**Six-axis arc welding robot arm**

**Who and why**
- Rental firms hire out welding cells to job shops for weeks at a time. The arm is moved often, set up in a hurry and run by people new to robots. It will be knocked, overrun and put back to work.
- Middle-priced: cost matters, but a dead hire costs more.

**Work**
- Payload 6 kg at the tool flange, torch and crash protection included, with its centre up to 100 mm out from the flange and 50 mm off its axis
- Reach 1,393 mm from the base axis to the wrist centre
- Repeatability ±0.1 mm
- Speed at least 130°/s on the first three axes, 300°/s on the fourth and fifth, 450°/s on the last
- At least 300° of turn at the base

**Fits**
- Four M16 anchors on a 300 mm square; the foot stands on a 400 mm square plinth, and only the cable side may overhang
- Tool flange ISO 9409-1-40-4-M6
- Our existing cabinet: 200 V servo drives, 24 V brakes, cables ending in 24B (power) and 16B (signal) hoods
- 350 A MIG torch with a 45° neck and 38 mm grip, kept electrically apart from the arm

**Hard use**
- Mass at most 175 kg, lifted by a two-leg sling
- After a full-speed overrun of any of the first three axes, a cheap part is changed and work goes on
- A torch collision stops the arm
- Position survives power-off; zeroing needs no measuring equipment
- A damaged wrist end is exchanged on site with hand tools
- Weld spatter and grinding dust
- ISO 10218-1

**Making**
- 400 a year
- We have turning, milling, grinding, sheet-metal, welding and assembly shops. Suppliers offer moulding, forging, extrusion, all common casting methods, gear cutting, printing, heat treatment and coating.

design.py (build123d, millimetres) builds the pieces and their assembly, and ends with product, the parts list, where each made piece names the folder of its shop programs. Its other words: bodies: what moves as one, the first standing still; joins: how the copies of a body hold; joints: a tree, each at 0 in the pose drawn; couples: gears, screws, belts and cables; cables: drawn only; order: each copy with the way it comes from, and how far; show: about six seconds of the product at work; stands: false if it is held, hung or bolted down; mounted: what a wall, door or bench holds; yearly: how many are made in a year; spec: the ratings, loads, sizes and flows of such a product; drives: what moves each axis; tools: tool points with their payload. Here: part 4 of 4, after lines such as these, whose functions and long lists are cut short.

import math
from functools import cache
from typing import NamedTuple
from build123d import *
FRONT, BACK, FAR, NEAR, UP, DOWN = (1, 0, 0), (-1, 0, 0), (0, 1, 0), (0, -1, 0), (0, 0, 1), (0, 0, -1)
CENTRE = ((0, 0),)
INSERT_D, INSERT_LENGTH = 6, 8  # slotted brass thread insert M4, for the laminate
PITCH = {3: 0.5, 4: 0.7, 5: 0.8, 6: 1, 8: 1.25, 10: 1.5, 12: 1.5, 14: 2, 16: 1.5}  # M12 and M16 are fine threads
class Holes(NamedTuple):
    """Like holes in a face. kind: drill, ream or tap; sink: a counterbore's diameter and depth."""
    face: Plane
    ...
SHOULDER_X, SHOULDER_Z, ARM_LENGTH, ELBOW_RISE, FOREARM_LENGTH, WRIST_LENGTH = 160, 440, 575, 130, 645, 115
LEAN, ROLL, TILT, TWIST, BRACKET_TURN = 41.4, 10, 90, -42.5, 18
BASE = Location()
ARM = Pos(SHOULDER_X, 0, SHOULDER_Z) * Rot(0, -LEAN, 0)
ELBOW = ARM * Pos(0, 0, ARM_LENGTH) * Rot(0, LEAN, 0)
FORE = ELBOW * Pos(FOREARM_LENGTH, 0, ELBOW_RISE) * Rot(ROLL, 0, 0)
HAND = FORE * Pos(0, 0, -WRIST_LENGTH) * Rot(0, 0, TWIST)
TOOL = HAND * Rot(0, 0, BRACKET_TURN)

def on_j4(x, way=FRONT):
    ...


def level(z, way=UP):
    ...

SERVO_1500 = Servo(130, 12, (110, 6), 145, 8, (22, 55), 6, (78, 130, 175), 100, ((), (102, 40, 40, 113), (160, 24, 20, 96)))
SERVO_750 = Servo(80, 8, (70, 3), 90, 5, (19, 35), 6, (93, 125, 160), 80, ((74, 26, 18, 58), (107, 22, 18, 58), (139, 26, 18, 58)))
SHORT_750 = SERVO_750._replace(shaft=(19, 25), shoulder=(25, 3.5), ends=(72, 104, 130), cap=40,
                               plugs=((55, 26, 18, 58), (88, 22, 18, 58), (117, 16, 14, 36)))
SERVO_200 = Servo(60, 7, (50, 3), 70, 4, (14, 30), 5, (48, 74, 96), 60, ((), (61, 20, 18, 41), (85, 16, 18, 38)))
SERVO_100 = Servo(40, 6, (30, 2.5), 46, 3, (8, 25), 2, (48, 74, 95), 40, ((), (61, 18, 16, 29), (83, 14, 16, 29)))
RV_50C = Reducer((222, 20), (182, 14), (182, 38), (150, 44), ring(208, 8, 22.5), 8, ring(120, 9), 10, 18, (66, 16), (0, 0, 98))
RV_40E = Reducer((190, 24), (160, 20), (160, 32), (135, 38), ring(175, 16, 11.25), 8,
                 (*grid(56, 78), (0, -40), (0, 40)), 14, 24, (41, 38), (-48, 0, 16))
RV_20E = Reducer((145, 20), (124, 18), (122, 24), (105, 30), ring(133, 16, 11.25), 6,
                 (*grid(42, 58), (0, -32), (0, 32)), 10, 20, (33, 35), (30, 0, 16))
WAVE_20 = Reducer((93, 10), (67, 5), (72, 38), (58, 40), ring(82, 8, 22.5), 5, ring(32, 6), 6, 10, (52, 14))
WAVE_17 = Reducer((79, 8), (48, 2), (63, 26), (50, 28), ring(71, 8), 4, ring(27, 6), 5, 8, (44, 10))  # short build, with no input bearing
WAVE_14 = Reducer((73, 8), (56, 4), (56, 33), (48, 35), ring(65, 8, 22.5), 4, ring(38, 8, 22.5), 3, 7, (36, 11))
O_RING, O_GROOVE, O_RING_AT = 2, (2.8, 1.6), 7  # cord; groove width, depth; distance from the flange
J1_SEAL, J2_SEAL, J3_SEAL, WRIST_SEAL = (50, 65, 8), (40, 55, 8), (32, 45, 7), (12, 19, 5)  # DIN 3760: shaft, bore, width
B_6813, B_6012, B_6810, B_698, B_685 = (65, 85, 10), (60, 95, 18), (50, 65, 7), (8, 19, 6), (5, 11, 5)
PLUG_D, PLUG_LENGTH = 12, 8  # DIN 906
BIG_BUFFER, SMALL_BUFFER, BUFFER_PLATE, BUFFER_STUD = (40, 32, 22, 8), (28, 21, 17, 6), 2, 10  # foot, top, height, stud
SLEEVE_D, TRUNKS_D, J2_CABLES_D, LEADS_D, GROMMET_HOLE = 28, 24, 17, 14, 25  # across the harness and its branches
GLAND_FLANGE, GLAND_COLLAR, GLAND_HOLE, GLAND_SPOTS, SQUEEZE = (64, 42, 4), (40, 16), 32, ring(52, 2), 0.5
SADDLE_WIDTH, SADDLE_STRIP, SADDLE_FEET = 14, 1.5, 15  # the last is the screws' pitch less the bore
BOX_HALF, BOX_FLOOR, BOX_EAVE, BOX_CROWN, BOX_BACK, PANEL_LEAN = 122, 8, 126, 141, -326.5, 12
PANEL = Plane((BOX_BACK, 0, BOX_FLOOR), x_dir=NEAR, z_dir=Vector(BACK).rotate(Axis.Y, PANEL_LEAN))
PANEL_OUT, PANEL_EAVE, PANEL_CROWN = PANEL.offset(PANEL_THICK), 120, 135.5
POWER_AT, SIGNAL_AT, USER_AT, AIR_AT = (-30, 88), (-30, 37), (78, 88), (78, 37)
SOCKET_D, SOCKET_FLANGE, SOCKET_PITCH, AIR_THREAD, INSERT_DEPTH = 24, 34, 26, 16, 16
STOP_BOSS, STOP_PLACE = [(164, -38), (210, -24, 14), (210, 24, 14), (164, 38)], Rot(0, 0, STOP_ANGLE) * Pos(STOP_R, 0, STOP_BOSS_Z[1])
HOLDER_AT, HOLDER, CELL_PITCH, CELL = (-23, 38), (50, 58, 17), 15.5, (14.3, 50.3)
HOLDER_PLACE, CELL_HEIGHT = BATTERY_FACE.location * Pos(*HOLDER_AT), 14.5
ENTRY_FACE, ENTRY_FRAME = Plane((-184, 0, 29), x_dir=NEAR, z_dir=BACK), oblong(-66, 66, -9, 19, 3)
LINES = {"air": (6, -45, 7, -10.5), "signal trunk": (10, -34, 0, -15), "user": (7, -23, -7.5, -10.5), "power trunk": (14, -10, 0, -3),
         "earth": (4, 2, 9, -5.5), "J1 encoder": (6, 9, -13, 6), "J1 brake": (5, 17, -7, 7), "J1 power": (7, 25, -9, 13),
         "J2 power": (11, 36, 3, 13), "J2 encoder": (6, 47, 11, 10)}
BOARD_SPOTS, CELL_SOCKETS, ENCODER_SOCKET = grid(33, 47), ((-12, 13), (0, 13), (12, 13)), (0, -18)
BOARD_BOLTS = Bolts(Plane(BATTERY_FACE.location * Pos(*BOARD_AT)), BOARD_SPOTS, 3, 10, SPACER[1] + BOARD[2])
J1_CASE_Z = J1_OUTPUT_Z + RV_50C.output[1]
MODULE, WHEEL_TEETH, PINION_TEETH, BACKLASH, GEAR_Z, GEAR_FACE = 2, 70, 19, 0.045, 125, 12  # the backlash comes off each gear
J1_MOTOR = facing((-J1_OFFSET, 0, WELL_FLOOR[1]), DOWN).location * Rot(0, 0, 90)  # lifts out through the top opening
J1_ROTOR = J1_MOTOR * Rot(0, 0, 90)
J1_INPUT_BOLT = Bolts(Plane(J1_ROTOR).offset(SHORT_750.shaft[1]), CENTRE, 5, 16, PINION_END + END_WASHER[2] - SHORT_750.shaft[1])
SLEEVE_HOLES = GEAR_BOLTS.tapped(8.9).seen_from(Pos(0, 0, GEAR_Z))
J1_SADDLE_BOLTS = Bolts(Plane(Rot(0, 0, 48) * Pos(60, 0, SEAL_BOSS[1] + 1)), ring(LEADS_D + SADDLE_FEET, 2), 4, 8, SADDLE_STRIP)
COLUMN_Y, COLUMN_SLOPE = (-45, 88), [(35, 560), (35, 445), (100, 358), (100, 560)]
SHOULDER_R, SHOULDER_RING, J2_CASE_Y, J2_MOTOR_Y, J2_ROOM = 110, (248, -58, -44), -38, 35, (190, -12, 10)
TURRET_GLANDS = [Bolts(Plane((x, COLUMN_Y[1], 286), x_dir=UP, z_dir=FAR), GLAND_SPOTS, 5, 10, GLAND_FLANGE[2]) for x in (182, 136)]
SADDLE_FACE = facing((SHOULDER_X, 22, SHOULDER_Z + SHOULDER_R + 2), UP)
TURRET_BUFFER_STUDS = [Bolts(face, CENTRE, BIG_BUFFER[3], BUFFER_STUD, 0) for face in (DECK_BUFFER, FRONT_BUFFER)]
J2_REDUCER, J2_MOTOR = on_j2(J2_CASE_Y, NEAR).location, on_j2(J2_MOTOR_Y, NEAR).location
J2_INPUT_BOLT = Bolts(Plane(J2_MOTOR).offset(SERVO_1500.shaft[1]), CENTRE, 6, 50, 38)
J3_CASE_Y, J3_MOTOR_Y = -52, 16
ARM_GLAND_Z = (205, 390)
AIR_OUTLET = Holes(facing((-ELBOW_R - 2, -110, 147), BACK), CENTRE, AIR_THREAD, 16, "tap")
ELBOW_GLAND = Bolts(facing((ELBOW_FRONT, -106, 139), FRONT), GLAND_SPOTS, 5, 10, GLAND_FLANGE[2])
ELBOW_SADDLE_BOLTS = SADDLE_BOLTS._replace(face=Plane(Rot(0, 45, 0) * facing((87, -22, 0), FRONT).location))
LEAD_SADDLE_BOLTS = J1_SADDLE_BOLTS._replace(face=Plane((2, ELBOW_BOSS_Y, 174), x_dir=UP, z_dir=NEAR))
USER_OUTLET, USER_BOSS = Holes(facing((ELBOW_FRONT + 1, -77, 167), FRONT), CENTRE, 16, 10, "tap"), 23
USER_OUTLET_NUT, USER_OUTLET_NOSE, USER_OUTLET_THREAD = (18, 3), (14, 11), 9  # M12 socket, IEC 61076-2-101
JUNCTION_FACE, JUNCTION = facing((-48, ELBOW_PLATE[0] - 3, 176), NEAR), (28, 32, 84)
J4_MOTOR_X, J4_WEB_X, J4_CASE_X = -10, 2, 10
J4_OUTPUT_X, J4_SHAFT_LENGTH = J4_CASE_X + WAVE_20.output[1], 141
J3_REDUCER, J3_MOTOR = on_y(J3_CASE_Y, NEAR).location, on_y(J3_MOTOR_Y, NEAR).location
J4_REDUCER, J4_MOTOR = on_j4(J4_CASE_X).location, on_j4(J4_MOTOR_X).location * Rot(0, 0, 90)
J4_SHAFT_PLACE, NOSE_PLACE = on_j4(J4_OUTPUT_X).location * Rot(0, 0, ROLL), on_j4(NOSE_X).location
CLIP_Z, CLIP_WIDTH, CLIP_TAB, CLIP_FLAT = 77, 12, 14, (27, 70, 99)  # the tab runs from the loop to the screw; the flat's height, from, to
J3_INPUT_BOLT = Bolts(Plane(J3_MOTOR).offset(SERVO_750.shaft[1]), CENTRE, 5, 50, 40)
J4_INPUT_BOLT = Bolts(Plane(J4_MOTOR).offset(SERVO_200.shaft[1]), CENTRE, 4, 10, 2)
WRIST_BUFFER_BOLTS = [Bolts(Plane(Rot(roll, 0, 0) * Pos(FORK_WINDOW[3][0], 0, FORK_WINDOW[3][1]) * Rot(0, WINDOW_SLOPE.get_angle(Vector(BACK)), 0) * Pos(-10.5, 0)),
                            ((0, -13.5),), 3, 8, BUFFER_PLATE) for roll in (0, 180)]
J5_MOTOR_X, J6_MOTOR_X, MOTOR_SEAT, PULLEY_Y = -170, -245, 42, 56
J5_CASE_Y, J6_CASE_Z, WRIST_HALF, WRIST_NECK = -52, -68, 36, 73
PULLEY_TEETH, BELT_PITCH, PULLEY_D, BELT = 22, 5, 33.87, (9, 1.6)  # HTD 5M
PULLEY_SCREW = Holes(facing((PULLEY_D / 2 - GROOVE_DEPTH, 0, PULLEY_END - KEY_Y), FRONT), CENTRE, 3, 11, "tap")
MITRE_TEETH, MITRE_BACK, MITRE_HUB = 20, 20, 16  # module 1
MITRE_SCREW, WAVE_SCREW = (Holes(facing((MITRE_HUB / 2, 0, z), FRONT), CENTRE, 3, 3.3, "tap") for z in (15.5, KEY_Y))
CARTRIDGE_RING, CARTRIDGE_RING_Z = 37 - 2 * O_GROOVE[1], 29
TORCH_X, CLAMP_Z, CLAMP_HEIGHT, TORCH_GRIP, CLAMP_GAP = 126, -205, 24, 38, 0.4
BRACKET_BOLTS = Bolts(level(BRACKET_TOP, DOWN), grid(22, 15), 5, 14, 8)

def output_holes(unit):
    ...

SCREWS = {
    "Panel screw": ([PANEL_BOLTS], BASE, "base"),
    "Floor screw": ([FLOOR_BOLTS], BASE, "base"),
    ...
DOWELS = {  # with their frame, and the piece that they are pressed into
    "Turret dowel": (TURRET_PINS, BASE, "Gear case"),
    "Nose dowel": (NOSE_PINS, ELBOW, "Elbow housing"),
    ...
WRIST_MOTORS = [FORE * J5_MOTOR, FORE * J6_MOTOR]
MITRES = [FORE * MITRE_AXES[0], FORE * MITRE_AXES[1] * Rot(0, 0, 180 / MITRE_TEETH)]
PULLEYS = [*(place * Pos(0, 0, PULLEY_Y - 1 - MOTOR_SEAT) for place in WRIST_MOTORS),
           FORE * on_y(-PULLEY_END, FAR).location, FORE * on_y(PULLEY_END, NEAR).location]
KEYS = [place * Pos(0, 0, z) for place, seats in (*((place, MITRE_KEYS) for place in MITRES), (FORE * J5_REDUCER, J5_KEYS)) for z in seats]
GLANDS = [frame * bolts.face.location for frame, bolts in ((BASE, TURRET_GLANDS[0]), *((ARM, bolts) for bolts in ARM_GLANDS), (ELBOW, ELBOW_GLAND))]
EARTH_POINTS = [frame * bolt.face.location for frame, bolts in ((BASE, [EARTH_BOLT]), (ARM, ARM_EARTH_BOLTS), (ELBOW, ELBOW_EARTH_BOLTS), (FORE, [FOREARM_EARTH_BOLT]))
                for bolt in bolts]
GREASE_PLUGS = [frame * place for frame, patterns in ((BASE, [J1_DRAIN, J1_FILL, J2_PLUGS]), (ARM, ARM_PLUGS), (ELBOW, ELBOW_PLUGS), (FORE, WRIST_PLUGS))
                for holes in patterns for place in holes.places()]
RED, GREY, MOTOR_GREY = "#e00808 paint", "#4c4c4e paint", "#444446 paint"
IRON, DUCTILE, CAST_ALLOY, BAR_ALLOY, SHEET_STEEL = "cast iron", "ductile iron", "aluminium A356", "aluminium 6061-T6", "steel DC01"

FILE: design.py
MADE = {
    "Base": (IRON, GREY), "Connector panel": (SHEET_STEEL, GREY), "Floor plate": (SHEET_STEEL, GREY), "Hatch": (SHEET_STEEL, GREY),
    "Zero cap": (BAR_ALLOY, GREY), "Stop pin": ("structural steel S355", "blackened steel"), "Battery bracket": (SHEET_STEEL, "zinc steel"),
    "Battery board": ("FR4", "green plastic"), "Cable tube": ("steel C45", "blackened steel"),
    "Centre gear": ("alloy steel 42CrMo4", "steel"), "Pinion": ("alloy steel 42CrMo4", "steel"),
    "Gear case": (CAST_ALLOY, "aluminium"), "Turret": (DUCTILE, RED), "Top cover": (SHEET_STEEL, RED), "Rear cover": (SHEET_STEEL, RED),
    "Side cover": (SHEET_STEEL, RED), "Lower arm": (CAST_ALLOY, RED), "Arm cover": (SHEET_STEEL, RED), "Elbow housing": (CAST_ALLOY, RED),
    "Elbow cover": (SHEET_STEEL, RED), "Limit dog": (BAR_ALLOY, RED), "J4 adapter flange": (BAR_ALLOY, RED),
    "J4 shaft": (DUCTILE, "blackened steel"), "Elbow nose": (CAST_ALLOY, RED), "Forearm": (CAST_ALLOY, RED), "Fork cover": (CAST_ALLOY, RED),
    "Tension plate": ("mild steel S235", "zinc steel"), "Wrist body": (CAST_ALLOY, RED),
    "Cartridge": ("steel C45", "blackened steel"), "Mitre shaft": ("steel C45", "blackened steel"), "Tool flange": ("steel C45", "blackened steel"),
    "Insulating adapter": ("phenolic laminate", "#d8d4d0 paint"), "Torch bracket": (BAR_ALLOY, "aluminium"),
    "Clamp seat": (BAR_ALLOY, "aluminium"), "Clamp cap": (BAR_ALLOY, "aluminium"), "Bottom cover": (SHEET_STEEL, GREY),
    "J5 input shaft": ("steel C45", "blackened steel"), "J5 bearing cap": ("steel C45", "blackened steel"),
    "Bearing spacer": ("free-cutting steel 11SMnPb30", "blackened steel"), "Coil guide": ("acetal (POM)", "white plastic"),
}


def spot(frame, *xyz):
    return [round(v, 3) for v in (frame * Pos(*xyz)).position]


def way(frame, direction):
    return [round(v, 6) for v in (frame * Pos(*direction)).position - frame.position]


def copies(name, first, last=0):
    return [f"{name}-{k}" for k in (range(first, last + 1) if last else range(1, first + 1))]


def ones(*names):
    return [f"{name}-1" for name in names]


def female(holes):
    return [{"male": False, "d": holes.d, "pitch": PITCH[holes.d], "from": spot(place, 0, 0, 0), "to": spot(place, 0, 0, -holes.depth)}
            for place in holes.places()]


def male(d, start, end):
    return [{"male": True, "d": d, "pitch": PITCH[d], "from": [0, 0, start], "to": [0, 0, end]}]


def bought(name, grams, finish="steel", material="steel", threads=()):
    return {"bought": name, "grams": grams, "finish": finish, "material": material, **({"threads": threads} if threads else {})}


def servo_pieces(watts, rating, motor, grams, end_screw=None):
    name = f"AC servo motor, {str(watts).lower()} W, 200 V, {rating}, 3000 to 5000 rpm, with shaft seal, 24 V brake and 17-bit absolute encoder"
    threads = female(end_screw.tapped()._replace(face=level(motor.shaft[1]))) if end_screw else ()
    return {**{f"{watts} W {part}": bought(name, g, MOTOR_GREY) for part, g in zip(("stator", "brake", "encoder"), grams)},
            f"{watts} W rotor": bought(name, grams[3], threads=threads)}


def cycloid_pieces(axis, name, unit, grams, finish, threads=()):
    return {f"{axis} reducer case": bought(name, grams[0], finish), f"{axis} reducer carrier": bought(name, grams[1], threads=female(output_holes(unit))),
            f"{axis} reducer input": bought(name, grams[2], threads=threads)}


def wave_pieces(axis, size, unit, grams):
    name = f"{'short ' * (unit is WAVE_17)}strain wave reducer unit size {size}, {-RATIO[axis]}:1, with crossed roller bearing, output seal and keyed wave generator"
    flange = female(Holes(level(0, DOWN), unit.case_spots, unit.case_screw, unit.flange[1])) if unit is WAVE_20 else ()
    return {f"{axis} circular spline": bought(name, grams[0], "blackened steel", threads=flange),
            f"{axis} flexspline": bought(name, grams[1], threads=female(output_holes(unit))),
            f"{axis} wave generator": bought(name, grams[2], threads=female(WAVE_SCREW) if unit is WAVE_14 else ())}


def screw_piece(name, bolts):
    size = f"M{bolts.size}x{bolts.length}"
    if bolts.washer:
        washer = "toothed washer" if "earth" in name.lower() else "washer"
        return bought(f"socket cap screw {size} with captive {washer}, DIN 6900", 3.5, "zinc steel", threads=male(bolts.size, 0, bolts.washer - bolts.length))
    return {"bought": f"ISO4762 {size}", "finish": RED if name in ("J2 case screw", "J3 case screw", "Dog screw") else "blackened steel"}


def bearing_pieces(piece, number, sizes, grams):
    name = f"deep groove ball bearing {number}-2RS C3, " + " x ".join(map(str, sizes))
    return {f"{piece} inner": bought(name, 0.4 * grams), f"{piece} outer": bought(name, 0.6 * grams)}


def motor_case(watts, k=1):
    return [f"{watts} W {part}-{k}" for part in ("stator", "brake", "encoder")]


def screw_copies(name, k):
    counts = [len(bolts.spots) for bolts in SCREWS[name][0]]
    return copies(name, sum(counts[:k]) + 1, sum(counts[:k + 1]))


def with_screws(bodies):
    for name, (patterns, _, body) in SCREWS.items():
        bodies[body] += [copy for k in range(len(patterns)) for copy in screw_copies(name, k)]
    return bodies


def put(names, frame=None, direction=UP, travel=60):
    return {"put": [names] if isinstance(names, str) else names, **({"from": way(frame, direction), "travel": travel} if frame is not None else {})}


def drive_in(name, *which, clear=12):
    patterns, frame, _ = SCREWS[name]
    return [put(screw_copies(name, k), frame * patterns[k].face.location, UP, patterns[k].length + clear) for k in which or range(len(patterns))]


def drive_in_round(name):
    """Each screw of a circle is brought over its hole from outside."""
    (bolts,), frame, _ = SCREWS[name]
    face = frame * bolts.face.location
    return [{"put": [copy], "path": [way(face, (0, 0, bolts.length + 12)), way(face, (2 * x, 2 * y, 0))]} for copy, (x, y) in zip(screw_copies(name, 0), bolts.spots)]


def group(name, steps, frame, direction, travel):
    return [{"group": name, "steps": steps}, put(f"@{name}", frame, direction, travel)]


def plugs_in(*numbers, travel=20):
    return [put(f"Grease plug-{k}", GREASE_PLUGS[k - 1], UP, travel) for k in numbers]


def earth_on(screw, *numbers, travel=60):
    return [*(put(f"Earth terminal-{k}", EARTH_POINTS[k - 1], UP, travel) for k in numbers), *drive_in(screw)]


def geared_motor(axis, watts, k, gear, place):
    """The input gear goes onto the motor's shaft, and the two into the reducer."""
    steps = [put([*motor_case(watts, k), f"{watts} W rotor-{k}"]), put(gear, place), *drive_in(f"{axis} input screw")]
    return [*group(f"{axis} motor", steps, place, DOWN, 200), *drive_in(f"{axis} motor screw")]


def press_in(name):
    pins, frame, _ = DOWELS[name]
    return put(copies(name, len(pins.spots)), frame * pins.face.location, UP, pins.length + 5)


def bearing(name, k=1):
    return [f"{name} inner-{k}", f"{name} outer-{k}"]


def key_in(k):
    return put(f"Shaft key-{k}", KEYS[k - 1], FRONT, 10)

def wrist_motor(k):
    """Both pulleys are fast before the belt is looped on slack; the plate is drawn back with a spring gauge, and only then screwed down."""
    place = WRIST_MOTORS[k - 1]
    steps = [put([*motor_case(100, k), f"100 W rotor-{k}"]), put(f"Tension plate-{k}", place), *drive_in("Wrist motor screw", k - 1), *pulley_on(k, UP)]
    return [*pulley_on(k + 2, DOWN), *group(f"wrist motor {k}", steps, place, UP, 130),
            {"put": [f"J{4 + k} belt-1"], "in_place": "wound"}, *drive_in("Plate screw", k - 1)]


def pulley_on(k, direction):
    return [put(f"Pulley-{k}", PULLEYS[k - 1], direction), put(f"Pulley set screw-{k}", PULLEYS[k - 1], FRONT, 15)]


def cartridge(k, more):
    """Both bearings are pressed on by their inner rings, with the shaft backed at its outer end."""
    place = MITRES[k - 1]
    spindle = [put(f"Mitre shaft-{k}"), put(bearing("Shaft bearing", 2 * k), place, DOWN), put(f"Bearing spacer-{k}", place, DOWN)]
    steps = [put(f"Cartridge-{k}"), *group(f"mitre shaft {k}", spindle, place, UP, 60), put(bearing("Shaft bearing", 2 * k - 1), place, DOWN),
             put(f"Wrist lip seal-{k}", place), key_in(2 * k - 1), key_in(2 * k),
             put(f"Mitre gear-{k}", place, DOWN), put(f"Hub set screw-{k}", place, FRONT, 30), *more, put(f"Cartridge O-ring-{k}", place, DOWN)]
    return [*group(f"cartridge {k}", steps, place, UP, 90), *drive_in("Cartridge screw", k - 1)]


RATIO = {"J1": -32.54, "J2": 121, "J3": 121, "J4": -80, "J5": -80, "J6": -50}
SENSOR_UNIT, TORCH_UNIT = "torch collision sensor with 24 V break contact", "air-cooled robot MIG torch 350 A, 45 degree neck"
TORCH_COPIES = ones("Torch body", "Torch collar", "Torch neck", "Nozzle holder", "Gas nozzle", "Contact tip")
SENSOR_COPIES = ones("Collision sensor", "Sensor boot", "Sensor output")

PIECES = {
    **{name: {"folder": name.lower().replace(" ", "_"), "material": material, "finish": finish} for name, (material, finish) in MADE.items()},
    **{name: screw_piece(name, patterns[0]) for name, (patterns, _, _) in SCREWS.items()},
    **{name: {"bought": f"ISO2338 {pins.d}x{pins.length}"} for name, (pins, _, _) in DOWELS.items()},
    **servo_pieces(1500, "4.78 N m", SERVO_1500, (4900, 1500, 400, 1400), J2_INPUT_BOLT),
    **servo_pieces(750, "2.39 N m", SERVO_750, (1750, 650, 200, 700), J3_INPUT_BOLT),
    **servo_pieces("Short 750", "2.39 N m", SHORT_750, (1550, 650, 100, 600), J1_INPUT_BOLT),
    **servo_pieces(200, "0.64 N m", SERVO_200, (620, 380, 100, 250), J4_INPUT_BOLT),
    **servo_pieces(100, "0.32 N m", SERVO_100, (330, 190, 50, 90)),
    **cycloid_pieces("J1", "hollow cycloidal reducer RV-50C, 32.54:1", RV_50C, (6600, 7300, 700), "steel", female(SLEEVE_HOLES)),
    **cycloid_pieces("J2", "cycloidal reducer RV-40E, 121:1", RV_40E, (3500, 5800, 400), RED),
    **cycloid_pieces("J3", "cycloidal reducer RV-20E, 121:1", RV_20E, (1600, 3100, 200), RED),
    **wave_pieces("J4", 20, WAVE_20, (520, 310, 150)),
    **wave_pieces("J5", 17, WAVE_17, (360, 220, 70)),
    **wave_pieces("J6", 14, WAVE_14, (290, 180, 50)),
    **bearing_pieces("Gear bearing", 6813, B_6813, 130),
    **bearing_pieces("J4 bearing", 6012, B_6012, 420),
    **bearing_pieces("J5 bearing", 6810, B_6810, 50),
    **bearing_pieces("Shaft bearing", 698, B_698, 7.5),
    **bearing_pieces("Pilot bearing", 685, B_685, 2),
    "Mitre gear": bought("hardened stock mitre gear, module 1, 20 teeth, bore 8 with keyway", 15, threads=female(MITRE_SCREW)),
    **{f"{axis} belt": bought(f"toothed belt HTD {PULLEY_TEETH * BELT_PITCH - 2 * x}-5M-9", 18, "black rubber", "rubber CR")
       for axis, x in (("J5", J5_MOTOR_X), ("J6", J6_MOTOR_X))},
    **{f"{axis} lip seal": bought("radial shaft seal DIN 3760, " + " x ".join(map(str, seal)), grams, "black rubber", "rubber NBR")
       for axis, seal, grams in (("J1", J1_SEAL, 15), ("J2", J2_SEAL, 15), ("J3", J3_SEAL, 15), ("Wrist", WRIST_SEAL, 2))},
    **{f"{axis} O-ring": {"bought": f"ORING {unit.rear[0] - 2 * O_GROOVE[1]:g}x{O_RING}"} for axis, unit in (("J1", RV_50C), ("J2", RV_40E), ("J3", RV_20E))},
    **{f"{name} O-ring": {"bought": f"ORING {d:g}x{O_RING}"}
       for name, d in (("J1 face", RV_50C.port[2]), ("Tube", J1_SEAL[0]), ("Port", RV_40E.port[2]), ("Cartridge", CARTRIDGE_RING))},
    "End washer": bought("shaft end washer GB/T 892 B28, 5.5 x 28 x 4", 18, "blackened steel"),
    "Pulley set screw": {"bought": "ISO4026 M3x8"},
    "Hub set screw": {"bought": "ISO4026 M3x3"},
    "Adapter washer": {"bought": "ISO7089 M6"},
    "Stop screw": {"bought": "ISO4026 M6x10"},
    "Stop sleeve": bought("polyurethane bush 18 x 26 x 53, 90 Shore A", 18, "black plastic", "TPU"),
    "Shaft key": bought("parallel key DIN 6885 A, 2 x 2 x 8", 0.25),
    "Thread insert": bought(f"slotted brass thread insert, M4 inside, M6 outside, {INSERT_LENGTH} long", 1, "brass", "brass",
                            threads=[*male(INSERT_D, 0, -INSERT_LENGTH), *female(Holes(level(0), CENTRE, 4, INSERT_LENGTH))]),
    "Air inlet nut": {"bought": "ISO4035 M16x1.5"},
    "Grease plug": bought("socket screw plug DIN 906 M12x1.5", 6, "blackened steel", threads=male(PLUG_D, 0, -PLUG_LENGTH)),
    "Lifting ring": bought("swivel lifting ring M8, rated for at least 124 kg at any angle", 60, "#77777a paint", threads=male(8, 0, -13)),
    **{f"{axis} buffer": bought(f"conical polyurethane stop buffer {foot} x {height}, 95 Shore A, on a steel plate with an M{stud} stud", grams,
                                "#e00808 plastic", "TPU", male(stud, 0, -BUFFER_STUD))
       for axis, (foot, _, height, stud), grams in (("J2", BIG_BUFFER, 45), ("J3", SMALL_BUFFER, 20))},
    "J5 buffer": bought("polyurethane stop block 15 x 11 x 8, 95 Shore A, bonded to a steel foot with one ear", 5, "#77777a plastic"),
    "Pulley": bought("aluminium pulley HTD 22-5M-09 with one flange, finish bored 8 H7 with keyway and M3 tapped hole", 20, "aluminium", "aluminium", female(PULLEY_SCREW)),
    "Harness gland": bought("split flange cable gland for a 28 sleeve, with a strain relief insert for each cable", 30, "black plastic", "PA6-GF30"),
    "Motor cable gland": bought("split flange cable gland with a strain relief insert for two cables", 32, "black plastic", "PA6-GF30"),
    "Small grommet": bought("push-in cable grommet for a 25 hole", 3, "black rubber", "rubber"),
    "Window grommet": bought("oval push-in cable grommet for a 26 x 36 slot", 3, "black rubber", "rubber"),
    "Tube bush": bought("flanged plastic plain bush 40 x 44 x 20", 9, "black plastic", "acetal (POM)"),
    "Cable saddle": bought("rubber-lined two-hole saddle clamp 28", 18, "zinc steel"),
    "Lead saddle": bought("rubber-lined two-hole saddle clamp 14", 10, "zinc steel"),
    "Coil clip": bought("rubber-lined cable clamp DIN 3016, 14 x 12", 7, "zinc steel"),
    "Coil sleeve": bought("PTFE heat-shrink roller sleeve for a 56 shaft, 0.5 wall, 55 long", 11, "white plastic", "PTFE"),
    "Harness saddle": bought("split cable entry frame with ten rubber strain relief grommets", 55, "black plastic", "PA6-GF30"),
    "Power housing": bought("bulkhead connector size 24B, 64 crimp contacts of 16 A, 500 V", 150, GREY, "aluminium"),
    "Power insert": bought("bulkhead connector size 24B, 64 crimp contacts of 16 A, 500 V", 90, "#58585a plastic", "PC"),
    "Signal housing": bought("bulkhead connector size 16B, 40 contacts of 10 A", 120, GREY, "aluminium"),
    "Signal insert": bought("bulkhead connector size 16B, 40 contacts of 10 A", 70, "#58585a plastic", "PC"),
    "User socket": bought("round flange socket, 12 contacts", 35, GREY, "aluminium"),
    "User outlet": bought("M12 panel socket, 12 contacts, M16x1.5, with its seal and plug-in lead", 22, "chrome", "brass", male(USER_OUTLET.d, 0, -USER_OUTLET_THREAD)),
    "Air inlet": bought("bulkhead air fitting M16x1.5 for 6 mm hose", 55, GREY, "brass", male(AIR_THREAD, 0, -INSERT_DEPTH)),
    "Air outlet": bought("screw-in air fitting M16x1.5 for 6 mm hose", 18, "chrome", "brass", male(AIR_THREAD, -3, -20)),
    "Earth terminal": bought("ring terminal M5, 2.5 mm2", 2, "copper", "copper"),
    "Cell holder": bought("battery holder for 3 AA cells, with leads", 15, "black plastic", "PP"),
    "Cell": bought("lithium cell ER14505 (AA), 3.6 V", 18, "#e88a1a plastic"),
    "Spacer": bought("nylon spacer 3.2 x 6 x 5", 0.2, "white plastic", "PA6"),
    "Harness connector": bought("connector block with four rows of keyed sockets, 15 A", 90, "black plastic", "PBT-GF30 V0"),
    "Collision sensor": bought(SENSOR_UNIT, 520, "#a9aec4 paint", "aluminium"),
    "Sensor boot": bought(SENSOR_UNIT, 10, "#8d91a6 plastic", "rubber"),
    "Sensor output": bought(SENSOR_UNIT, 70, "#a9aec4 paint", "aluminium", female(BRACKET_BOLTS.tapped()._replace(depth=7))),
    "Torch body": bought(TORCH_UNIT, 380, "#d9d6d2 plastic", "PA6-GF30"),
    "Torch collar": bought(TORCH_UNIT, 50, "#2c2c2c plastic", "PA6-GF30"),
    "Torch neck": bought(TORCH_UNIT, 230, "#e4e2e0 paint", "brass"),
    "Nozzle holder": bought(TORCH_UNIT, 50, "#e4e2e0 paint", "brass"),
    "Gas nozzle": bought(TORCH_UNIT, 70, "#e4e2e0 paint", "copper"),
    "Contact tip": bought(TORCH_UNIT, 35, "copper", "copper"),
}

BODIES = with_screws({
    "base": ones("Base", "J1 reducer carrier"),
    "turret": [*ones("Turret", "Gear case", "J1 reducer case", "J1 O-ring", "Gear bearing outer", "J1 lip seal", "Top cover", "Rear cover", "Side cover",
                     "Turret dowel", "Cable saddle", "Lead saddle", "Harness gland", "Motor cable gland", "J2 reducer case", "J2 O-ring", "J2 lip seal"),
               *motor_case("Short 750"), *motor_case(1500), *copies("Lifting ring", 2), *copies("J2 buffer", 2), *copies("Grease plug", 2, 4)],
    "lower arm": [*ones("Lower arm", "Arm cover", "J2 reducer carrier", "J3 reducer carrier"), *copies("J3 buffer", 2), *copies("Earth terminal", 2, 3),
                  *copies("Harness gland", 2, 3), *copies("Port O-ring", 2), *copies("Grease plug", 5, 6)],
    "elbow": [*ones("Elbow housing", "Elbow cover", "Elbow nose", "Harness connector", "Air outlet", "J3 reducer case", "J3 O-ring", "J3 lip seal",
                    "J4 adapter flange", "J4 circular spline", "J4 bearing outer", "Nose dowel", "Small grommet", "User outlet", "Coil guide"),
              "Harness gland-4", "Cable saddle-2", "Lead saddle-2", *copies("Earth terminal", 4, 5),
              *motor_case(750), *motor_case(200), *copies("Limit dog", 2), *copies("Grease plug", 7, 10)],
    "forearm": [*ones("Forearm", "J4 shaft", "J4 flexspline", "J4 bearing inner", "Neck dowel", "Window grommet", "J5 circular spline", "J5 bearing cap",
                      "J5 bearing outer", "J5 belt", "J6 belt", "Coil sleeve", "Coil clip"), "Earth terminal-6", "Shaft bearing outer-5",
                *motor_case(100), *motor_case(100, 2), *copies("Fork cover", 2), *copies("Tension plate", 2), *copies("J5 buffer", 2)],
    "wrist": [*ones("Wrist body", "J5 flexspline", "J5 bearing inner", "Pilot bearing outer", "J6 circular spline"), *copies("Cartridge", 2),
              *copies("Wrist lip seal", 2), *copies("Cartridge O-ring", 2), *copies("Shaft bearing outer", 4), *copies("Grease plug", 11, 12)],
    "hand": [*ones("Tool flange", "J6 flexspline", "Flange dowel", "Insulating adapter", "Sensor dowel", "Bracket dowel", "Torch bracket", "Clamp seat", "Clamp cap"),
             *copies("Adapter washer", 4), *copies("Thread insert", 4), *copies("Clamp dowel", 2), *SENSOR_COPIES, *TORCH_COPIES],
    "J1 centre gear": ones("Centre gear", "J1 reducer input", "Gear bearing inner"),
    "J1 rotor": ones("Short 750 W rotor", "Pinion", "End washer"),
    "J2 rotor": ones("1500 W rotor", "J2 reducer input"),
    "J3 rotor": ones("750 W rotor", "J3 reducer input"),
    "J4 rotor": ones("200 W rotor", "J4 wave generator"),
    "J5 rotor": ones("100 W rotor", "Pulley", "Pulley set screw"),
    "J5 input": [*ones("J5 input shaft", "J5 wave generator", "Pilot bearing inner"), "Shaft bearing inner-5", *copies("Shaft key", 5, 6),
                 "Pulley-3", "Pulley set screw-3"],
    "J6 rotor": ["100 W rotor-2", "Pulley-2", "Pulley set screw-2"],
    "J6 cross shaft": [*ones("Mitre shaft", "Bearing spacer", "Mitre gear", "Hub set screw"), *copies("Shaft bearing inner", 2), *copies("Shaft key", 2),
                       "Pulley-4", "Pulley set screw-4"],
    "J6 input": ["Mitre shaft-2", "Bearing spacer-2", "Mitre gear-2", "J6 wave generator-1", *copies("Hub set screw", 2, 3), *copies("Shaft bearing inner", 3, 4),
                 *copies("Shaft key", 3, 4)],
})


def hinge(name, on, moves, frame, at, axis, *limits):
    return {"name": name, "type": "hinge", "on": on, "moves": moves, "at": spot(frame, *at), "axis": way(frame, axis), **({"range": list(limits)} if limits else {})}


def shaft(name, on, frame, at, axis):
    return hinge(name, on, name, frame, at, axis)


# J3's range is its travel between the lower arm's two buffers. The controller counts J3 from the level, where with J2 it spans
# some 185 degrees up and 240 down, and keeps the torch out of the robot's own body
JOINTS = [
    hinge("J1", "base", "turret", BASE, (0, 0, J1_CASE_Z), UP, -170, 170),
    hinge("J2", "turret", "lower arm", ARM, (0, J2_CASE_Y, 0), FAR, LEAN - 90, LEAN + 155),
    hinge("J3", "lower arm", "elbow", ELBOW, (0, J3_CASE_Y, 0), FAR, -95 - LEAN, 85 - LEAN),
    hinge("J4", "elbow", "forearm", ELBOW, (J4_OUTPUT_X, 0, ELBOW_RISE), FRONT, -180 - ROLL, 180 - ROLL),
    hinge("J5", "forearm", "wrist", FORE, (0, 0, 0), FAR, -135 - TILT, 135 - TILT),
    hinge("J6", "wrist", "hand", FORE, (0, 0, -WRIST_LENGTH), DOWN, -360 + TWIST, 360 + TWIST),
    shaft("J1 centre gear", "turret", BASE, (0, 0, GEAR_Z), UP),
    shaft("J1 rotor", "turret", J1_MOTOR, (0, 0, 0), DOWN),
    shaft("J2 rotor", "turret", ARM, (0, J2_MOTOR_Y, 0), FAR),
    shaft("J3 rotor", "elbow", ELBOW, (0, J3_MOTOR_Y, 0), NEAR),
    shaft("J4 rotor", "elbow", ELBOW, (J4_MOTOR_X, 0, ELBOW_RISE), FRONT),
    shaft("J5 input", "forearm", FORE, (0, J5_CASE_Y, 0), FAR),
    shaft("J5 rotor", "forearm", FORE, (J5_MOTOR_X, -MOTOR_SEAT, 0), FAR),
    shaft("J6 input", "wrist", FORE, (0, 0, -MITRE_BACK), DOWN),
    shaft("J6 cross shaft", "wrist", FORE, (0, MITRE_BACK, 0), FAR),
    shaft("J6 rotor", "forearm", FORE, (J6_MOTOR_X, MOTOR_SEAT, 0), FAR),
]

COUPLES = [
    *({"follows": follower, "drive": axis, "ratio": RATIO[axis], "between": ones(f"{axis} reducer input", f"{axis} reducer carrier"), "unit": True}
      for axis, follower in (("J1", "J1 centre gear"), ("J2", "J2 rotor"), ("J3", "J3 rotor"))),
    *({"follows": follower, "drive": axis, "ratio": RATIO[axis], "between": ones(f"{axis} wave generator", f"{axis} flexspline"), "unit": True}
      for axis, follower in (("J4", "J4 rotor"), ("J5", "J5 input"), ("J6", "J6 input"))),
    {"follows": "J1 rotor", "drive": "J1 centre gear", "ratio": -WHEEL_TEETH / PINION_TEETH, "between": ones("Pinion", "Centre gear")},
    {"follows": "J5 rotor", "drive": "J5 input", "between": ["Pulley-1", "Pulley-3"], "belt": "J5 belt-1"},
    {"follows": "J6 cross shaft", "drive": "J6 input", "ratio": -1, "between": copies("Mitre gear", 2)},
    # Tilting J5 also turns the cross shaft against this belt, 1 degree of J6 in 50, which the J6 motor makes good
    {"follows": "J6 rotor", "drive": "J6 cross shaft", "between": ["Pulley-2", "Pulley-4"], "belt": "J6 belt-1"},
]

# Motor torque x ratio x efficiency (0.8 cycloidal, 0.65 strain wave), or the reducer's own rating where that is less.
DRIVES = [{"joint": axis, "by": [f"{watts} W stator-{k}", f"{watts} W rotor-{k}"], "rated": rated, "peak": peak, "speed": speed, "brake": True,
           **({"with": "J5"} if axis == "J6" else {})}
          for axis, watts, k, rated, peak, speed in (("J1", "Short 750", 1, 225, 680, 150), ("J2", 1500, 1, 412, 1029, 160), ("J3", 750, 1, 167, 412, 170),
                                                     ("J4", 200, 1, 33, 74, 340), ("J5", 100, 1, 16.5, 43, 340), ("J6", 100, 2, 7, 23, 520))]

# The outer rings of the J4, J5 and cartridge bearings, and the inner ring of the pilot bearing, slide, and the gear case goes over
# its bearing warmed to 80 C: no bearing is pressed through its balls.
# Keys (P9) and dowels (m6) are drawn at nominal size. Grommets have a second lip behind the wall. Motor flanges,
# the strain wave units' faces and the covers are bedded in liquid gasket. The sensor's output is sprung and yields in a crash
JOINS = [[a, b, "press"] for a, b in (
    ones("Gear bearing inner", "Centre gear"), ones("Gear bearing outer", "Gear case"), ones("J4 bearing inner", "J4 shaft"),
    ones("J5 bearing inner", "Cartridge"), ones("Pilot bearing outer", "Wrist body"),
    *((f"Shaft bearing inner-{k}", f"Mitre shaft-{(k + 1) // 2}") for k in range(1, 5)),
    ("Shaft bearing inner-5", "J5 input shaft-1"), ("Shaft bearing outer-5", "J5 bearing cap-1"),
    *zip(copies("Shaft key", 6), (copy for copy in (*copies("Mitre shaft", 2), "J5 input shaft-1") for _ in range(2))),
    ones("J1 lip seal", "Gear case"), ones("J2 lip seal", "Turret"), ones("J3 lip seal", "Elbow housing"), *zip(copies("Wrist lip seal", 2), copies("Cartridge", 2)),
    *((copy, f"{piece}-1") for name, (pins, _, piece) in DOWELS.items() for copy in copies(name, len(pins.spots))),
    ones("Small grommet", "Elbow housing"), ones("Window grommet", "J4 shaft"), ones("Coil sleeve", "J4 shaft"),
    ones("Tube bush", "Cable tube"), ones("Stop sleeve", "Stop pin"),
)] + [[cell, "Cell holder-1", "snap"] for cell in copies("Cell", 3)]

# The base is turned over once, on its stand, before any arm is on it. While its underside is open, the harness is laid in from the tube to
# the rear box and clamped; its upper ends wait in the turret.
ORDER = [
    put("Base-1"),
    put("Zero cap-1", BASE), *drive_in("Zero cap screw"), put("Battery bracket-1", BASE, UP, 150), *drive_in("Bracket foot screw"),
    put("Stop pin-1", BASE), put("Stop screw-1", STOP_PLACE, FRONT), put("Stop sleeve-1", BASE),
    *group("turret", [
        put(ones("J1 reducer case", "J1 reducer carrier", "J1 reducer input")), put("J1 O-ring-1", BASE),
        put("Centre gear-1", BASE), *drive_in("Centre gear screw"), put(bearing("Gear bearing"), BASE),
        put("Gear case-1", BASE), *drive_in("J1 case screw"), put("J1 lip seal-1", BASE), put("J1 face O-ring-1", BASE, DOWN),
        press_in("Turret dowel"), put("Turret-1", BASE, UP, 170), *drive_in("Turret screw")], BASE, UP, 150),
    *drive_in("J1 output screw"), put("Tube O-ring-1", BASE, DOWN), put("Cable tube-1", BASE, DOWN, 170), *drive_in("Tube screw"),
    put("Tube bush-1", BASE, UP, 190),
    put("Harness saddle-1", BASE, BACK, 150), *drive_in("Harness saddle screw"), *earth_on("Earth screw", 1, travel=150),
    put("Bottom cover-1", BASE, DOWN), *drive_in("Bottom screw"), put("Floor plate-1", BASE, DOWN), *drive_in("Floor screw"),
    *group("J1 motor", [put([*motor_case("Short 750"), "Short 750 W rotor-1"]), put("Pinion-1", J1_ROTOR),
                        put("End washer-1", J1_ROTOR), *drive_in("J1 input screw")], BASE, UP, 220),
    *drive_in("J1 motor screw"), *plugs_in(1), *plugs_in(2, travel=190),
    {"put": ["Lead saddle-1"], "path": [[0, 0, 40], [-20, -20, 0], [0, 0, 140]]}, *drive_in("J1 saddle screw", clear=180),
    *group("J2 reducer", [put(ones("J2 reducer case", "J2 reducer carrier")), put("J2 O-ring-1", BASE, FAR)], BASE, NEAR, 210),
    *drive_in("J2 case screw"), put("J2 lip seal-1", BASE, FAR), *plugs_in(3, 4), *geared_motor("J2", 1500, 1, "J2 reducer input-1", J2_MOTOR),
    put("Port O-ring-1", ARM, NEAR), put("Lower arm-1", ARM, NEAR, 150), *drive_in("J2 output screw"),
    *group("elbow", [
        put("Elbow housing-1"), put("Small grommet-1", ELBOW, FAR),
        *group("J3 reducer", [put(ones("J3 reducer case", "J3 reducer carrier")), put("J3 O-ring-1", ELBOW, FAR)], ELBOW, NEAR, 160),
        *drive_in("J3 case screw"), put(copies("Limit dog", 2), ELBOW, NEAR), *drive_in("Dog screw"), put("Port O-ring-2", ELBOW, NEAR),
        put("J3 lip seal-1", ELBOW, FAR), *geared_motor("J3", 750, 1, "J3 reducer input-1", ELBOW * J3_MOTOR),
        put(ones("J4 circular spline", "J4 flexspline"), ELBOW, FRONT, 160), put("J4 adapter flange-1", ELBOW, BACK, 120), *drive_in("J4 case screw"),
        *geared_motor("J4", 200, 1, "J4 wave generator-1", ELBOW * J4_MOTOR), put("Coil guide-1", ELBOW, FRONT, 150),
        press_in("Nose dowel"), put("Elbow nose-1", ELBOW, FRONT), *drive_in("Nose screw"), *plugs_in(7, 8, 9, 10),
        # On the bench the ready-formed coil is slipped over the shaft and clipped. The two slide in through the nose, the coil's tail leading into the cable box.
        *group("J4 shaft", [put("J4 shaft-1"), put(bearing("J4 bearing"), FORE, BACK, 130), put("Coil sleeve-1", FORE, BACK, 70), put("Window grommet-1", FORE),
                            put("Coil clip-1", FORE, FAR), *drive_in("Coil clip screw")], FORE, FRONT, 170),
        *drive_in("J4 output screw"), put("Lead saddle-2", ELBOW, NEAR, 120), *drive_in("Elbow saddle screw", 1),
        put("Harness connector-1", ELBOW, NEAR, 120), *drive_in("Junction screw"), put("Air outlet-1", ELBOW, BACK),
        put("User outlet-1", ELBOW, FRONT, 20)], ELBOW, FAR, 120),
    *drive_in("J3 output screw"), *plugs_in(5, 6),
    *group("forearm", [
        put("Forearm-1"),
        *(put(f"J5 buffer-{k}", FORE * bolt.face.location, UP, 60) for k, bolt in enumerate(WRIST_BUFFER_BOLTS, 1)), *drive_in("J5 buffer screw"),
        *group("wrist body", [put("Wrist body-1"), put(bearing("Pilot bearing"), FORE, NEAR)], FORE, FRONT, 110),
        put(ones("J5 circular spline", "J5 flexspline"), FORE, NEAR),
        *group("J5 input", [put("J5 input shaft-1"), key_in(6), put("J5 wave generator-1", FORE, NEAR),
                            *group("J5 cap", [put("J5 bearing cap-1"), put(bearing("Shaft bearing", 5), FORE, FAR)], FORE, NEAR, 30), key_in(5)], FORE, NEAR, 60),
        *drive_in("J5 case screw"), *drive_in("J5 output screw"),
        *cartridge(1, [put(bearing("J5 bearing"), MITRES[0], DOWN)]),
        *cartridge(2, [put("J6 wave generator-1", MITRES[1]), put("Hub set screw-3", MITRES[1], FRONT, 30)]),
        put(ones("J6 circular spline", "J6 flexspline"), FORE, DOWN), *drive_in("J6 case screw"),
        put("Tool flange-1", HAND, DOWN), *drive_in("Flange screw"), *plugs_in(11, 12), *wrist_motor(1), *wrist_motor(2),
        press_in("Neck dowel")], FORE, FRONT, 60),
    *drive_in_round("Neck screw"), *earth_on("Forearm earth screw", 6),
    # The harness is led on from the turret to the elbow, and its split glands and clamps close round it.
    *(put(f"Harness gland-{k}", place, UP, 30) for k, place in enumerate(GLANDS, 1)), put("Motor cable gland-1", BASE, FAR),
    *drive_in("Turret gland screw"), *drive_in("Arm gland screw"), *drive_in("Elbow gland screw"),
    put("Cable saddle-1", BASE), *drive_in("Saddle screw"), *earth_on("Arm earth screw", 2, 3),
    put("Cable saddle-2", ELBOW * ELBOW_SADDLE_BOLTS.face.location), *drive_in("Elbow saddle screw", 0), *earth_on("Elbow earth screw", 4, 5, travel=120),
    put("Cell holder-1", BASE, NEAR), *drive_in("Holder screw"), put(copies("Cell", 3), BASE, NEAR),
    put(copies("Spacer", 4), BASE, NEAR), put("Battery board-1", BASE, NEAR), *drive_in("Board screw"),
    *group("panel", [
        put("Connector panel-1"), put(ones("Power housing", "Power insert"), PANEL.location), put(ones("Signal housing", "Signal insert"), PANEL.location),
        *drive_in("Housing screw"), put("User socket-1", PANEL.location), *drive_in("Socket screw"),
        put("Air inlet-1", PANEL.location), put("Air inlet nut-1", PANEL.location, DOWN)], PANEL.location, UP, 40),
    *drive_in("Panel screw"), put("Hatch-1", BASE, NEAR), *drive_in("Hatch screw"),
    put("Top cover-1", BASE, UP, 20), put("Rear cover-1", BASE, BACK), put("Side cover-1", BASE, NEAR), *drive_in("Turret cover screw"),
    put(copies("Lifting ring", 2), BASE), *(put(f"J2 buffer-{k}", stud.face.location, UP, 20) for k, stud in enumerate(TURRET_BUFFER_STUDS, 1)),
    put("J3 buffer-1", ARM, FRONT, 20), put("J3 buffer-2", ARM, BACK),
    put("Arm cover-1", ARM, NEAR), *drive_in("Arm cover screw"), put("Elbow cover-1", ELBOW, NEAR, 130), *drive_in("Elbow cover screw"),
    put("Fork cover-1", FORE, NEAR), put("Fork cover-2", FORE, FAR), *drive_in("Fork cover screw"),
    press_in("Flange dowel"), put("Insulating adapter-1", HAND, DOWN), put(copies("Thread insert", 4), HAND, DOWN), press_in("Sensor dowel"),
    put(copies("Adapter washer", 4), HAND, DOWN), *drive_in("Adapter screw"),
    put(SENSOR_COPIES, HAND, DOWN), *drive_in("Sensor screw"),
    *group("torch", [put("Clamp seat-1"), press_in("Clamp dowel"), put("Torch bracket-1", TOOL, BACK), *drive_in("Clamp seat screw"), press_in("Bracket dowel"),
                     put(TORCH_COPIES, TOOL, FRONT), put("Clamp cap-1", TOOL, FRONT), *drive_in("Clamp screw")], TOOL, DOWN, 60),
    *drive_in("Torch bracket screw"),
]


def run(body, frame, *points):
    return [(body, (frame * Pos(*point)).position) for point in points]


def route(radius, path):
    """Stations (body, point, direction) along the corners of path. They are bent with radius, or less where two bends share a short straight."""
    legs = [q - p for (_, p), (_, q) in zip(path, path[1:])]
    bends = [0, *(math.tan(math.radians(u.get_angle(v)) / 2) for u, v in zip(legs, legs[1:])), 0]
    room = [leg.length / max(a + b, 1e-3) for leg, a, b in zip(legs, bends, bends[1:])]
    stations = [(*path[0], legs[0].normalized())]
    for k, (body, point) in enumerate(path[1:-1], 1):
        reach = min(room[k - 1], room[k], radius) * bends[k]
        for leg, side in ((legs[k - 1].normalized(), -1), (legs[k].normalized(), 1)):
            if (point + leg * reach * side - stations[-1][1]).length > 1 and (point + leg * reach * side - path[-1][1]).length > 1:
                stations.append((body, point + leg * reach * side, leg))
    return [*stations, (*path[-1], legs[-1].normalized())]


def lane(bundle, *shift):
    """The stations of one cable of a bundle; shift is its place beside the bundle's first station."""
    shift, stations = Vector(*shift), []
    for (_, _, before), (body, point, after) in zip([bundle[0], *bundle], bundle):
        shift -= (before + after) * (shift.dot(after) / (1 + before.dot(after)))
        stations.append((body, point + shift, after))
    return stations


def lead_up(stations, radius, reach, path):
    """Begins a cable along path; its last corner lies reach before the first station."""
    body, point, direction = stations[0]
    return route(radius, [*path, (body, point - direction * reach), (body, point)]) + stations[1:]


def lead_on(stations, radius, reach, path):
    """Continues a cable along path; its first corner lies reach past the last station."""
    body, point, direction = stations[-1]
    return stations[:-1] + route(radius, [(body, point), (body, point + direction * reach), *path])


def backward(stations):
    return [(body, point, -direction) for body, point, direction in reversed(stations)]


def cable(d, stations, finish="black rubber"):
    return {"d": d, "finish": finish, "through": [[body, [round(v, 2) for v in point], [round(v, 4) for v in leg]] for body, point, leg in stations]}


def panel(at, u, v=0):
    return run("base", PANEL_OUT.location * Pos(*at), (u, v, -INSERT_DEPTH), (u, v, -INSERT_DEPTH - 22))


def socket(y, z, reach=30):
    return run("elbow", ELBOW * Pos(JUNCTION_FACE.origin.X + JUNCTION[0] / 2, y, z), (0, 0, 0), (reach, 0, 0))


def plug(body, place, motor, k, side, reach):
    """The last corner before the side of a motor's plug."""
    at, _, width, outside = motor.plugs[k]
    return run(body, place * Pos(-(outside + motor.frame / 2) / 2, side * width / 2, -at), (0, side * reach, 0), (0, 0, 0))


def lug(body, k, reach):
    """The last corner before an earth terminal's barrel."""
    return run(body, EARTH_POINTS[k - 1], (-16 - reach, 0, 2.5), (-16, 0, 2.5))


def up_the_tube(name, start):
    """From the panel through the base's clamp, under the shelf, and up the J1 tube, in which it twists."""
    d, across_clamp, x, y = LINES[name]
    (clamp_x, _, clamp_z), z = ENTRY_FACE.origin, 21 if x < 0 else BOX_FLOOR + 1 + d / 2
    return route(3.2 * d, [*start, *run("base", BASE, (clamp_x - 40, across_clamp, clamp_z), (clamp_x + 45, across_clamp, clamp_z), (-85, across_clamp, z), (x, y, z)),
                           *run("turret", BASE, (x, y, TUBE_MOUTH))])


def in_bundle(name, start, bundle):
    stations = up_the_tube(name, start)
    return stations[:-1] + lane(bundle, stations[-1][1] - bundle[0][1])


def to_j1_motor(name, start, k, *corners):
    return cable(LINES[name][0], lead_on(in_bundle(name, start, J1_LOOP), 24, 14, [*run("turret", BASE, *corners), *plug("turret", J1_MOTOR, SHORT_750, k, -1, 36)]))


def to_shoulder(name, start, k, reach, *corners):
    return cable(LINES[name][0], lead_on(in_bundle(name, start, TO_J2), 36, reach, [*run("turret", BASE, *corners), *plug("turret", J2_MOTOR, SERVO_1500, k, 1, 52)]))


def to_elbow(name, start, end, finish="black rubber"):
    return cable(LINES[name][0], lead_on(in_bundle(name, start, TO_ARM + TO_ELBOW[1:]), TRUNK_BEND, 40, end[::-1]), finish)


def to_elbow_motor(d, y, z, place, motor, k, reach, *corners):
    return cable(d, lead_on(lane(MOTOR_LEADS, 0, y, z), 3.2 * d, 12, [*run("elbow", ELBOW, *corners), *plug("elbow", ELBOW * place, motor, k, -1, reach)]))


def in_coil(out, along):
    """The stations of one lead of the wrist's bundle, from the elbow's saddle into the forearm; out and along are its place in the coil's section."""
    (x, start), shaft_frame = COIL_START, ELBOW * J4_SHAFT_PLACE
    wound = 360 * COIL_TURNS + (ROLL - start) % 360
    rise, steps = (J4_OUTPUT_X + CLIP_Z - x) / wound, wound // 45
    frames = [ELBOW * on_j4(x + rise * angle).location * Rot(0, 0, start + angle) for angle in (k * wound / steps for k in range(steps))]
    coil = [("elbow", (frame * Pos(COIL_R + out, 0, along)).position, Vector(way(frame, (0, math.radians(COIL_R + out), rise))).normalized()) for frame in frames]
    tail = route(24, [*run("elbow", frames[0], (COIL_R, 0, 0), (COIL_R, -78, -2)), *run("elbow", ELBOW * LEAD_SADDLE, (0, -34, 0), (0, SADDLE_WIDTH / 2, 0))])
    head = route(24, [*run("forearm", shaft_frame * Pos(0, 0, CLIP_Z), (CLIP_R, -CLIP_WIDTH / 2, 0), (CLIP_R, 34, 0), (-1, 34, 2), (-1, -6, 2)), *run("forearm", FORE, (-350, 0, 0))])
    return backward(lane(tail, way(frames[0], (out, 0, along)))) + coil[1:] + lane(head, way(shaft_frame, (out, 0, along)))


def to_wrist(k, part, out, along):
    over = run("forearm", FORE, (-280, 6 * part - 2, 30), (-222, 6 * part + 8, 30)) if k == 0 else []
    (body, point, direction), *stations = in_coil(out, along)
    start = point - direction * (LEAD_SADDLE.position.X - SADDLE_WIDTH / 2 - JUNCTION_FACE.origin.X - JUNCTION[0] / 2)
    return cable(5, lead_on([(body, start, direction), *stations], 16, 12, [*over, *plug("forearm", WRIST_MOTORS[k], SERVO_100, part, 1 - 2 * k, 24)]))


def earth_wires():
    """From the panel to the base, and from the panel to the lower arm, on to the elbow, and on to the forearm."""
    trunk = in_bundle("earth", panel(POWER_AT, 28, 10), TO_ARM + TO_ELBOW[1:])
    over_j2, over_j3 = trunk[:1 - len(TO_ELBOW)], trunk[-len(J3_LOOP):]
    wires = [route(EARTH_BEND, [*panel(POWER_AT, -44), *lug("base", 1, 29)]),
             lead_on(over_j2, EARTH_BEND, 32, lug("lower arm", 2, 16)),
             lead_on(lead_up(over_j3, EARTH_BEND, 32, lug("lower arm", 3, 16)[::-1]), EARTH_BEND, 30, lug("elbow", 4, 22)),
             lead_on(lead_up(in_coil(0, -5), EARTH_BEND, 15, lug("elbow", 5, 10)[::-1]), EARTH_BEND, 40, lug("forearm", 6, 16))]
    return [cable(LINES["earth"][0], wire, EARTH) for wire in wires]


# Two loops in a spatter sleeve cross J2 and J3 on the far side of the arm, each from a saddle to a gland. At the ends of the ranges
# they need 530 and 450 mm, and they are 850 and 500 long. The lines through J1 bear 180 degrees of twist a metre, and run free for 0.96 m
# or more from the base's clamp through slack loops in the turret: J1's own leads to a saddle on the gear case, J2's cables and the trunks
# to their glands. The wrist's leads are bonded and heat-set into a coil of 4.4 turns between a saddle in the elbow and a clip on the
# J4 shaft; it grows to R43.2 in its guide and shrinks to R34.3 on its sleeve
TUBE_MOUTH, TRUNK_BEND, EARTH_BEND, TRUNKS_AT, J1_LEADS_AT, J2_CABLES_AT, ARM_RUN_Y = 172, 48, 13, (0, -8), (-10.5, 9.4), (6, 12), -121
LOOP_BEND = 3.5 * SLEEVE_D
COIL_R, COIL_TURNS, COIL_START = 38, 4, (57, 230)  # whole turns; x and the angle about J4

CLIP_R = CLIP_FLAT[0] + SADDLE_STRIP + (LEADS_D - SQUEEZE) / 2
J1_SADDLE, LEAD_SADDLE = (bolts.face.offset(LEADS_D / 2).location for bolts in (J1_SADDLE_BOLTS, LEAD_SADDLE_BOLTS))
J1_LOOP = route(32, [*run("turret", Pos(*J1_LEADS_AT), (0, 0, TUBE_MOUTH), (0, 0, 300)),
                     *run("turret", BASE, (-62, -106, 300), (-58, -108, 168), (15, -124, 168), (92, -84, 168)),
                     *run("turret", J1_SADDLE, (0, -104, 0), (0, SADDLE_WIDTH / 2, 0))])
SHOULDER_SADDLE, ELBOW_SADDLE = (face.offset(SLEEVE_D / 2).location for face in (SADDLE_FACE, ELBOW_SADDLE_BOLTS.face))
ARM_ENTRY, ARM_EXIT = (run("lower arm", ARM, (0, ARM_RUN_Y + TRUNK_BEND, z), (0, ARM_RUN_Y, z)) for z in ARM_GLAND_Z)
UP_THE_SHOULDER = route(TRUNK_BEND, [
    *run("turret", TURRET_GLANDS[0].face.location, (0, 0, GLAND_FLANGE[2]), (0, 0, 70)), *run("turret", BASE, (250, 128, 362), (244, 95, 490)),
    *run("turret", SHOULDER_SADDLE, (0, 60, 0), (0, -62, 0)), *run("lower arm", ARM, (45, -40, 240))])
J2_LOOP = lead_on(UP_THE_SHOULDER, LOOP_BEND, 112, [*run("lower arm", ARM, (0, 180, 352), (0, 180, 160), (0, -20, ARM_GLAND_Z[0])), ARM_ENTRY[0]])
J3_LOOP = route(TRUNK_BEND, [
    ARM_EXIT[0], *run("lower arm", ARM, (0, 190, ARM_GLAND_Z[1])), *run("elbow", ELBOW, (55, 140, -65)),
    *run("elbow", ELBOW * ELBOW_SADDLE, (0, -75, 0), (0, 60, 0)), *run("elbow", ELBOW, (172, -60, 70)),
    *run("elbow", ELBOW * ELBOW_GLAND.face.location, (0, 0, 64), (0, 0, GLAND_FLANGE[2]))])
TRUNK_SLACK = run("turret", BASE, (-55, -155, 215), (125, -185, 270), (-25, -10, 280), (80, 10, 245))
J2_SLACK = run("turret", BASE, (105, 145, 260), (-105, 110, 305), (-15, 90, 170))
TO_ARM = lead_up(J2_LOOP, 50, COLUMN_Y[1] + GLAND_FLANGE[2] - TRUNKS_AT[1], [*run("turret", Pos(*TRUNKS_AT), (0, 0, TUBE_MOUTH), (0, 0, 235)), *TRUNK_SLACK])
TO_ELBOW = route(TRUNK_BEND, ARM_ENTRY + ARM_EXIT[::-1]) + J3_LOOP[1:]
TO_J2 = route(40, [*run("turret", Pos(*J2_CABLES_AT), (0, 0, TUBE_MOUTH), (0, 0, 260)), *J2_SLACK,
                   *run("turret", TURRET_GLANDS[1].face.location, (0, 0, -70), (0, 0, 18))])
MOTOR_LEADS = route(26, [*socket(-97, 183, 24), *run("elbow", ELBOW, (-4, -94, 135), (-47, -84, 135), (-49, -38, 138), (-49, -38, 90), (-40, 10, 84))])
EARTH = "#9fc41e plastic"

# The cabinet holds the six drives, the 24 V supply and the two-channel stop circuit, which takes the torque off and drops the brakes.
# Rails   200 V three-phase from each drive, on the 24B connector's 16 A contacts: J1, J3 4.4 A (13 A peak), J2 9 A (27 A peak, two contacts
#         a phase), J4 1.6 A (5 A), J5, J6 1 A (3 A). Brakes 24 V, 2.6 A in all, from the cabinet's brake relay, on the 24B connector.
#         Encoders 5 V, 0.6 A, with one serial pair each, on the 16B connector; 3.6 V, 0.3 mA from the battery board keeps their turn count.
# J1      power (4G0.75), brake (2 x 0.5) and encoder (3 x 2 x 0.14) cables. J2: power with brake (4G1.5 + 2 x 0.5), and encoder.
# J3-J6   a power trunk (21G0.75) and a signal trunk (12 x 2 x 0.14) to the connector block in the elbow; from there three leads to J3,
#         and two thin-walled ones (6 x 0.25, 3 x 2 x 0.08) each to J4, J5 and J6.
# Others  user lines (12 x 0.14) from the round socket, by the connector block, to an M12 socket in the cable box's front; the air hose to
#         an outlet in its back. The collision sensor's 24 V break contact is wired to the torch, whose hose package (not part of the arm)
#         takes it to the stop circuit and brings wire, gas and welding current.
# Earth   2.5 mm2 from the 24B connector to bare bosses in the base, lower arm, elbow and forearm, each wire under a screw of its own
#         (0.04 ohm to the forearm), and in each power cable to the motor's frame.
CABLES = [
    to_j1_motor("J1 power", panel(POWER_AT, 0), 0), to_j1_motor("J1 brake", panel(POWER_AT, 14), 1, (-4, 62, 204)),
    to_j1_motor("J1 encoder", panel(SIGNAL_AT, 12), 2),
    to_shoulder("J2 power", panel(POWER_AT, -20), 1, 32, (205, 145, 360), (235, 145, 395), (235, 145, 512)),
    to_shoulder("J2 encoder", panel(SIGNAL_AT, -24), 2, 10, (185, 160, 330), (215, 175, 405), (220, 185, 502)),
    to_elbow("power trunk", panel(POWER_AT, 40), socket(-117, 180)),
    to_elbow("signal trunk", panel(SIGNAL_AT, 36), socket(-137, 183)),
    to_elbow("user", panel(USER_AT, 0), socket(-141.5, 166)),
    to_elbow("air", panel(AIR_AT, 0), run("elbow", ELBOW * AIR_OUTLET.face.location, (0, 0, -20), (0, 0, -60), (-14, 12, -155)), "#2a62c9 plastic"),
    cable(LINES["user"][0], route(22, [*socket(-132.5, 166, 20), *run("elbow", ELBOW, (20, -100, 162), (55, -93, 174)),
                                       *run("elbow", ELBOW * USER_OUTLET.face.location, (0, 0, -USER_OUTLET_THREAD - 14), (0, 0, -USER_OUTLET_THREAD))])),
    *earth_wires(),
    cable(SLEEVE_D, J2_LOOP), cable(SLEEVE_D, J3_LOOP),
    to_elbow_motor(7, 0, 4.3, J3_MOTOR, SERVO_750, 0, 25, (-10, 45, 58), (46, 60, 38), (46, 85, -45), (-18, 85, -48)),
    to_elbow_motor(5, -5, 0, J3_MOTOR, SERVO_750, 1, 15, (5, 65, 60), (46, 85, 28), (44, 105, -45), (-20, 123, -48)),
    to_elbow_motor(6, -2, -4.6, J3_MOTOR, SERVO_750, 2, 15, (-55, 40, 65), (54, 105, 38), (44, 120, -45), (-22, 155, -48)),
    to_elbow_motor(5, 3.6, -4, J4_MOTOR, SERVO_200, 1, 22, (-50, 42, 92)),
    to_elbow_motor(5, 5.3, 0.9, J4_MOTOR, SERVO_200, 2, 20, (-50, 36, 85)),
    to_wrist(0, 1, 2.5, 3.7), to_wrist(0, 2, -2.5, 3.7), to_wrist(1, 1, -2.5, -1.3), to_wrist(1, 2, 2.5, -1.3),
    cable(3, route(40, run("hand", TOOL, (17, 35, -33), (25, 50, -33), (30, 50, -90), (45, 24, -132), (110, 42, -140), (TORCH_X, 42, -140), (TORCH_X, 22, -140)))),
    cable(3, route(20, [*run("base", BOARD_BOLTS.face.location, (*ENCODER_SOCKET, 6.6), (*ENCODER_SOCKET, 26)),
                        *run("base", BASE, (-52, -149, 64), (-125, -70, 72), (-150, -34, 78), (-205, -30, 78)), *panel(SIGNAL_AT, 22, 10)[::-1]])),
    *(cable(1.2, route(20, [*run("base", HOLDER_PLACE, (k * CELL_PITCH + pole, HOLDER[1] / 2, 10), (k * CELL_PITCH + pole, HOLDER[1] / 2 + 9 - 2 * k, 10)),
                            *run("base", BOARD_BOLTS.face.location, (x + pole, y, 20 - 2 * k), (x + pole, y, 6.6))]), finish)
      for k, (x, y) in enumerate(CELL_SOCKETS, -1) for pole, finish in ((-1.25, "#c0281e plastic"), (1.25, "black plastic"))),
]


def move(angles, seconds, welding=False):
    return {"move": dict(zip(RATIO, angles)), "seconds": seconds, "steady": welding}


# J1 to J6 along a straight fillet seam of 300 mm, pushed at 20 degrees, and round a pipe of 180 mm.
SEAM = [(-38.3, 60.1, -33.6, 6, -13.2, -68.3), (-33.4, 54.4, -26.6, 7.3, -15.8, -64.4),
        (-27.9, 49.6, -20.9, 8.5, -18.1, -59.8), (-21.8, 45.5, -16.4, 9.8, -20.2, -54.6)]
PIPE = [(9.9, 48.8, -23.1, -ROLL, -25.8, -14.6), (13.8, 47.7, -21.9, -ROLL, -25.9, -55.7), (16.3, 43.1, -16.9, -ROLL, -26.2, -98.2),
        (15.9, 37, -11, -ROLL, -26, -143.6), (12.1, 33.3, -7.7, -ROLL, -25.7, -192.4), (7.4, 34.7, -8.9, -ROLL, -25.8, -242.1),
        (5.2, 40.1, -13.9, -ROLL, -26.2, -289.3), (6.4, 45.8, -19.8, -ROLL, -26, -333.1), (9.9, 48.8, -23.1, -ROLL, -25.8, -374.6)]
NOZZLE_CLEANER = (75, 25, -25, 65, -45, -200)
SHOW = [
    move((-36.9, 61.6, -42.8, 6, -6.3, -64.9), 0.9), move(SEAM[0], 0.3), *(move(angles, 0.4, True) for angles in SEAM[1:]),
    move((9.3, 53, -36.7, -ROLL, -16.3, -15.2), 0.6), move(PIPE[0], 0.3), *(move(angles, 0.2, True) for angles in PIPE[1:]),
    move((9.3, 52.7, -41.6, -ROLL, -11.1, -375.2), 0.25), move(NOZZLE_CLEANER, 0.7), move((0, 0, 0, 0, 0, 0), 0.8),
]

product = {
    "name": "Six-axis arc welding robot",
    "yearly": 400,
    "pieces": PIECES,
    "bodies": BODIES,
    "joins": JOINS,
    "joints": JOINTS,
    "couples": COUPLES,
    "drives": DRIVES,
    "tools": [{"on": "Tool flange-1", "at": spot(HAND, 0, 0, 0), "payload_kg": 6}],
    "cables": CABLES,
    "order": ORDER,
    "show": SHOW,
    "stands": False,
    "mounted": ["Base-1"],  # on four M16 anchors and two dowels
    "spec": {"grams": 157000, "mates": [["Tool flange-1", "PCD 40"], ["Base-1", "holes 300"]]},
}
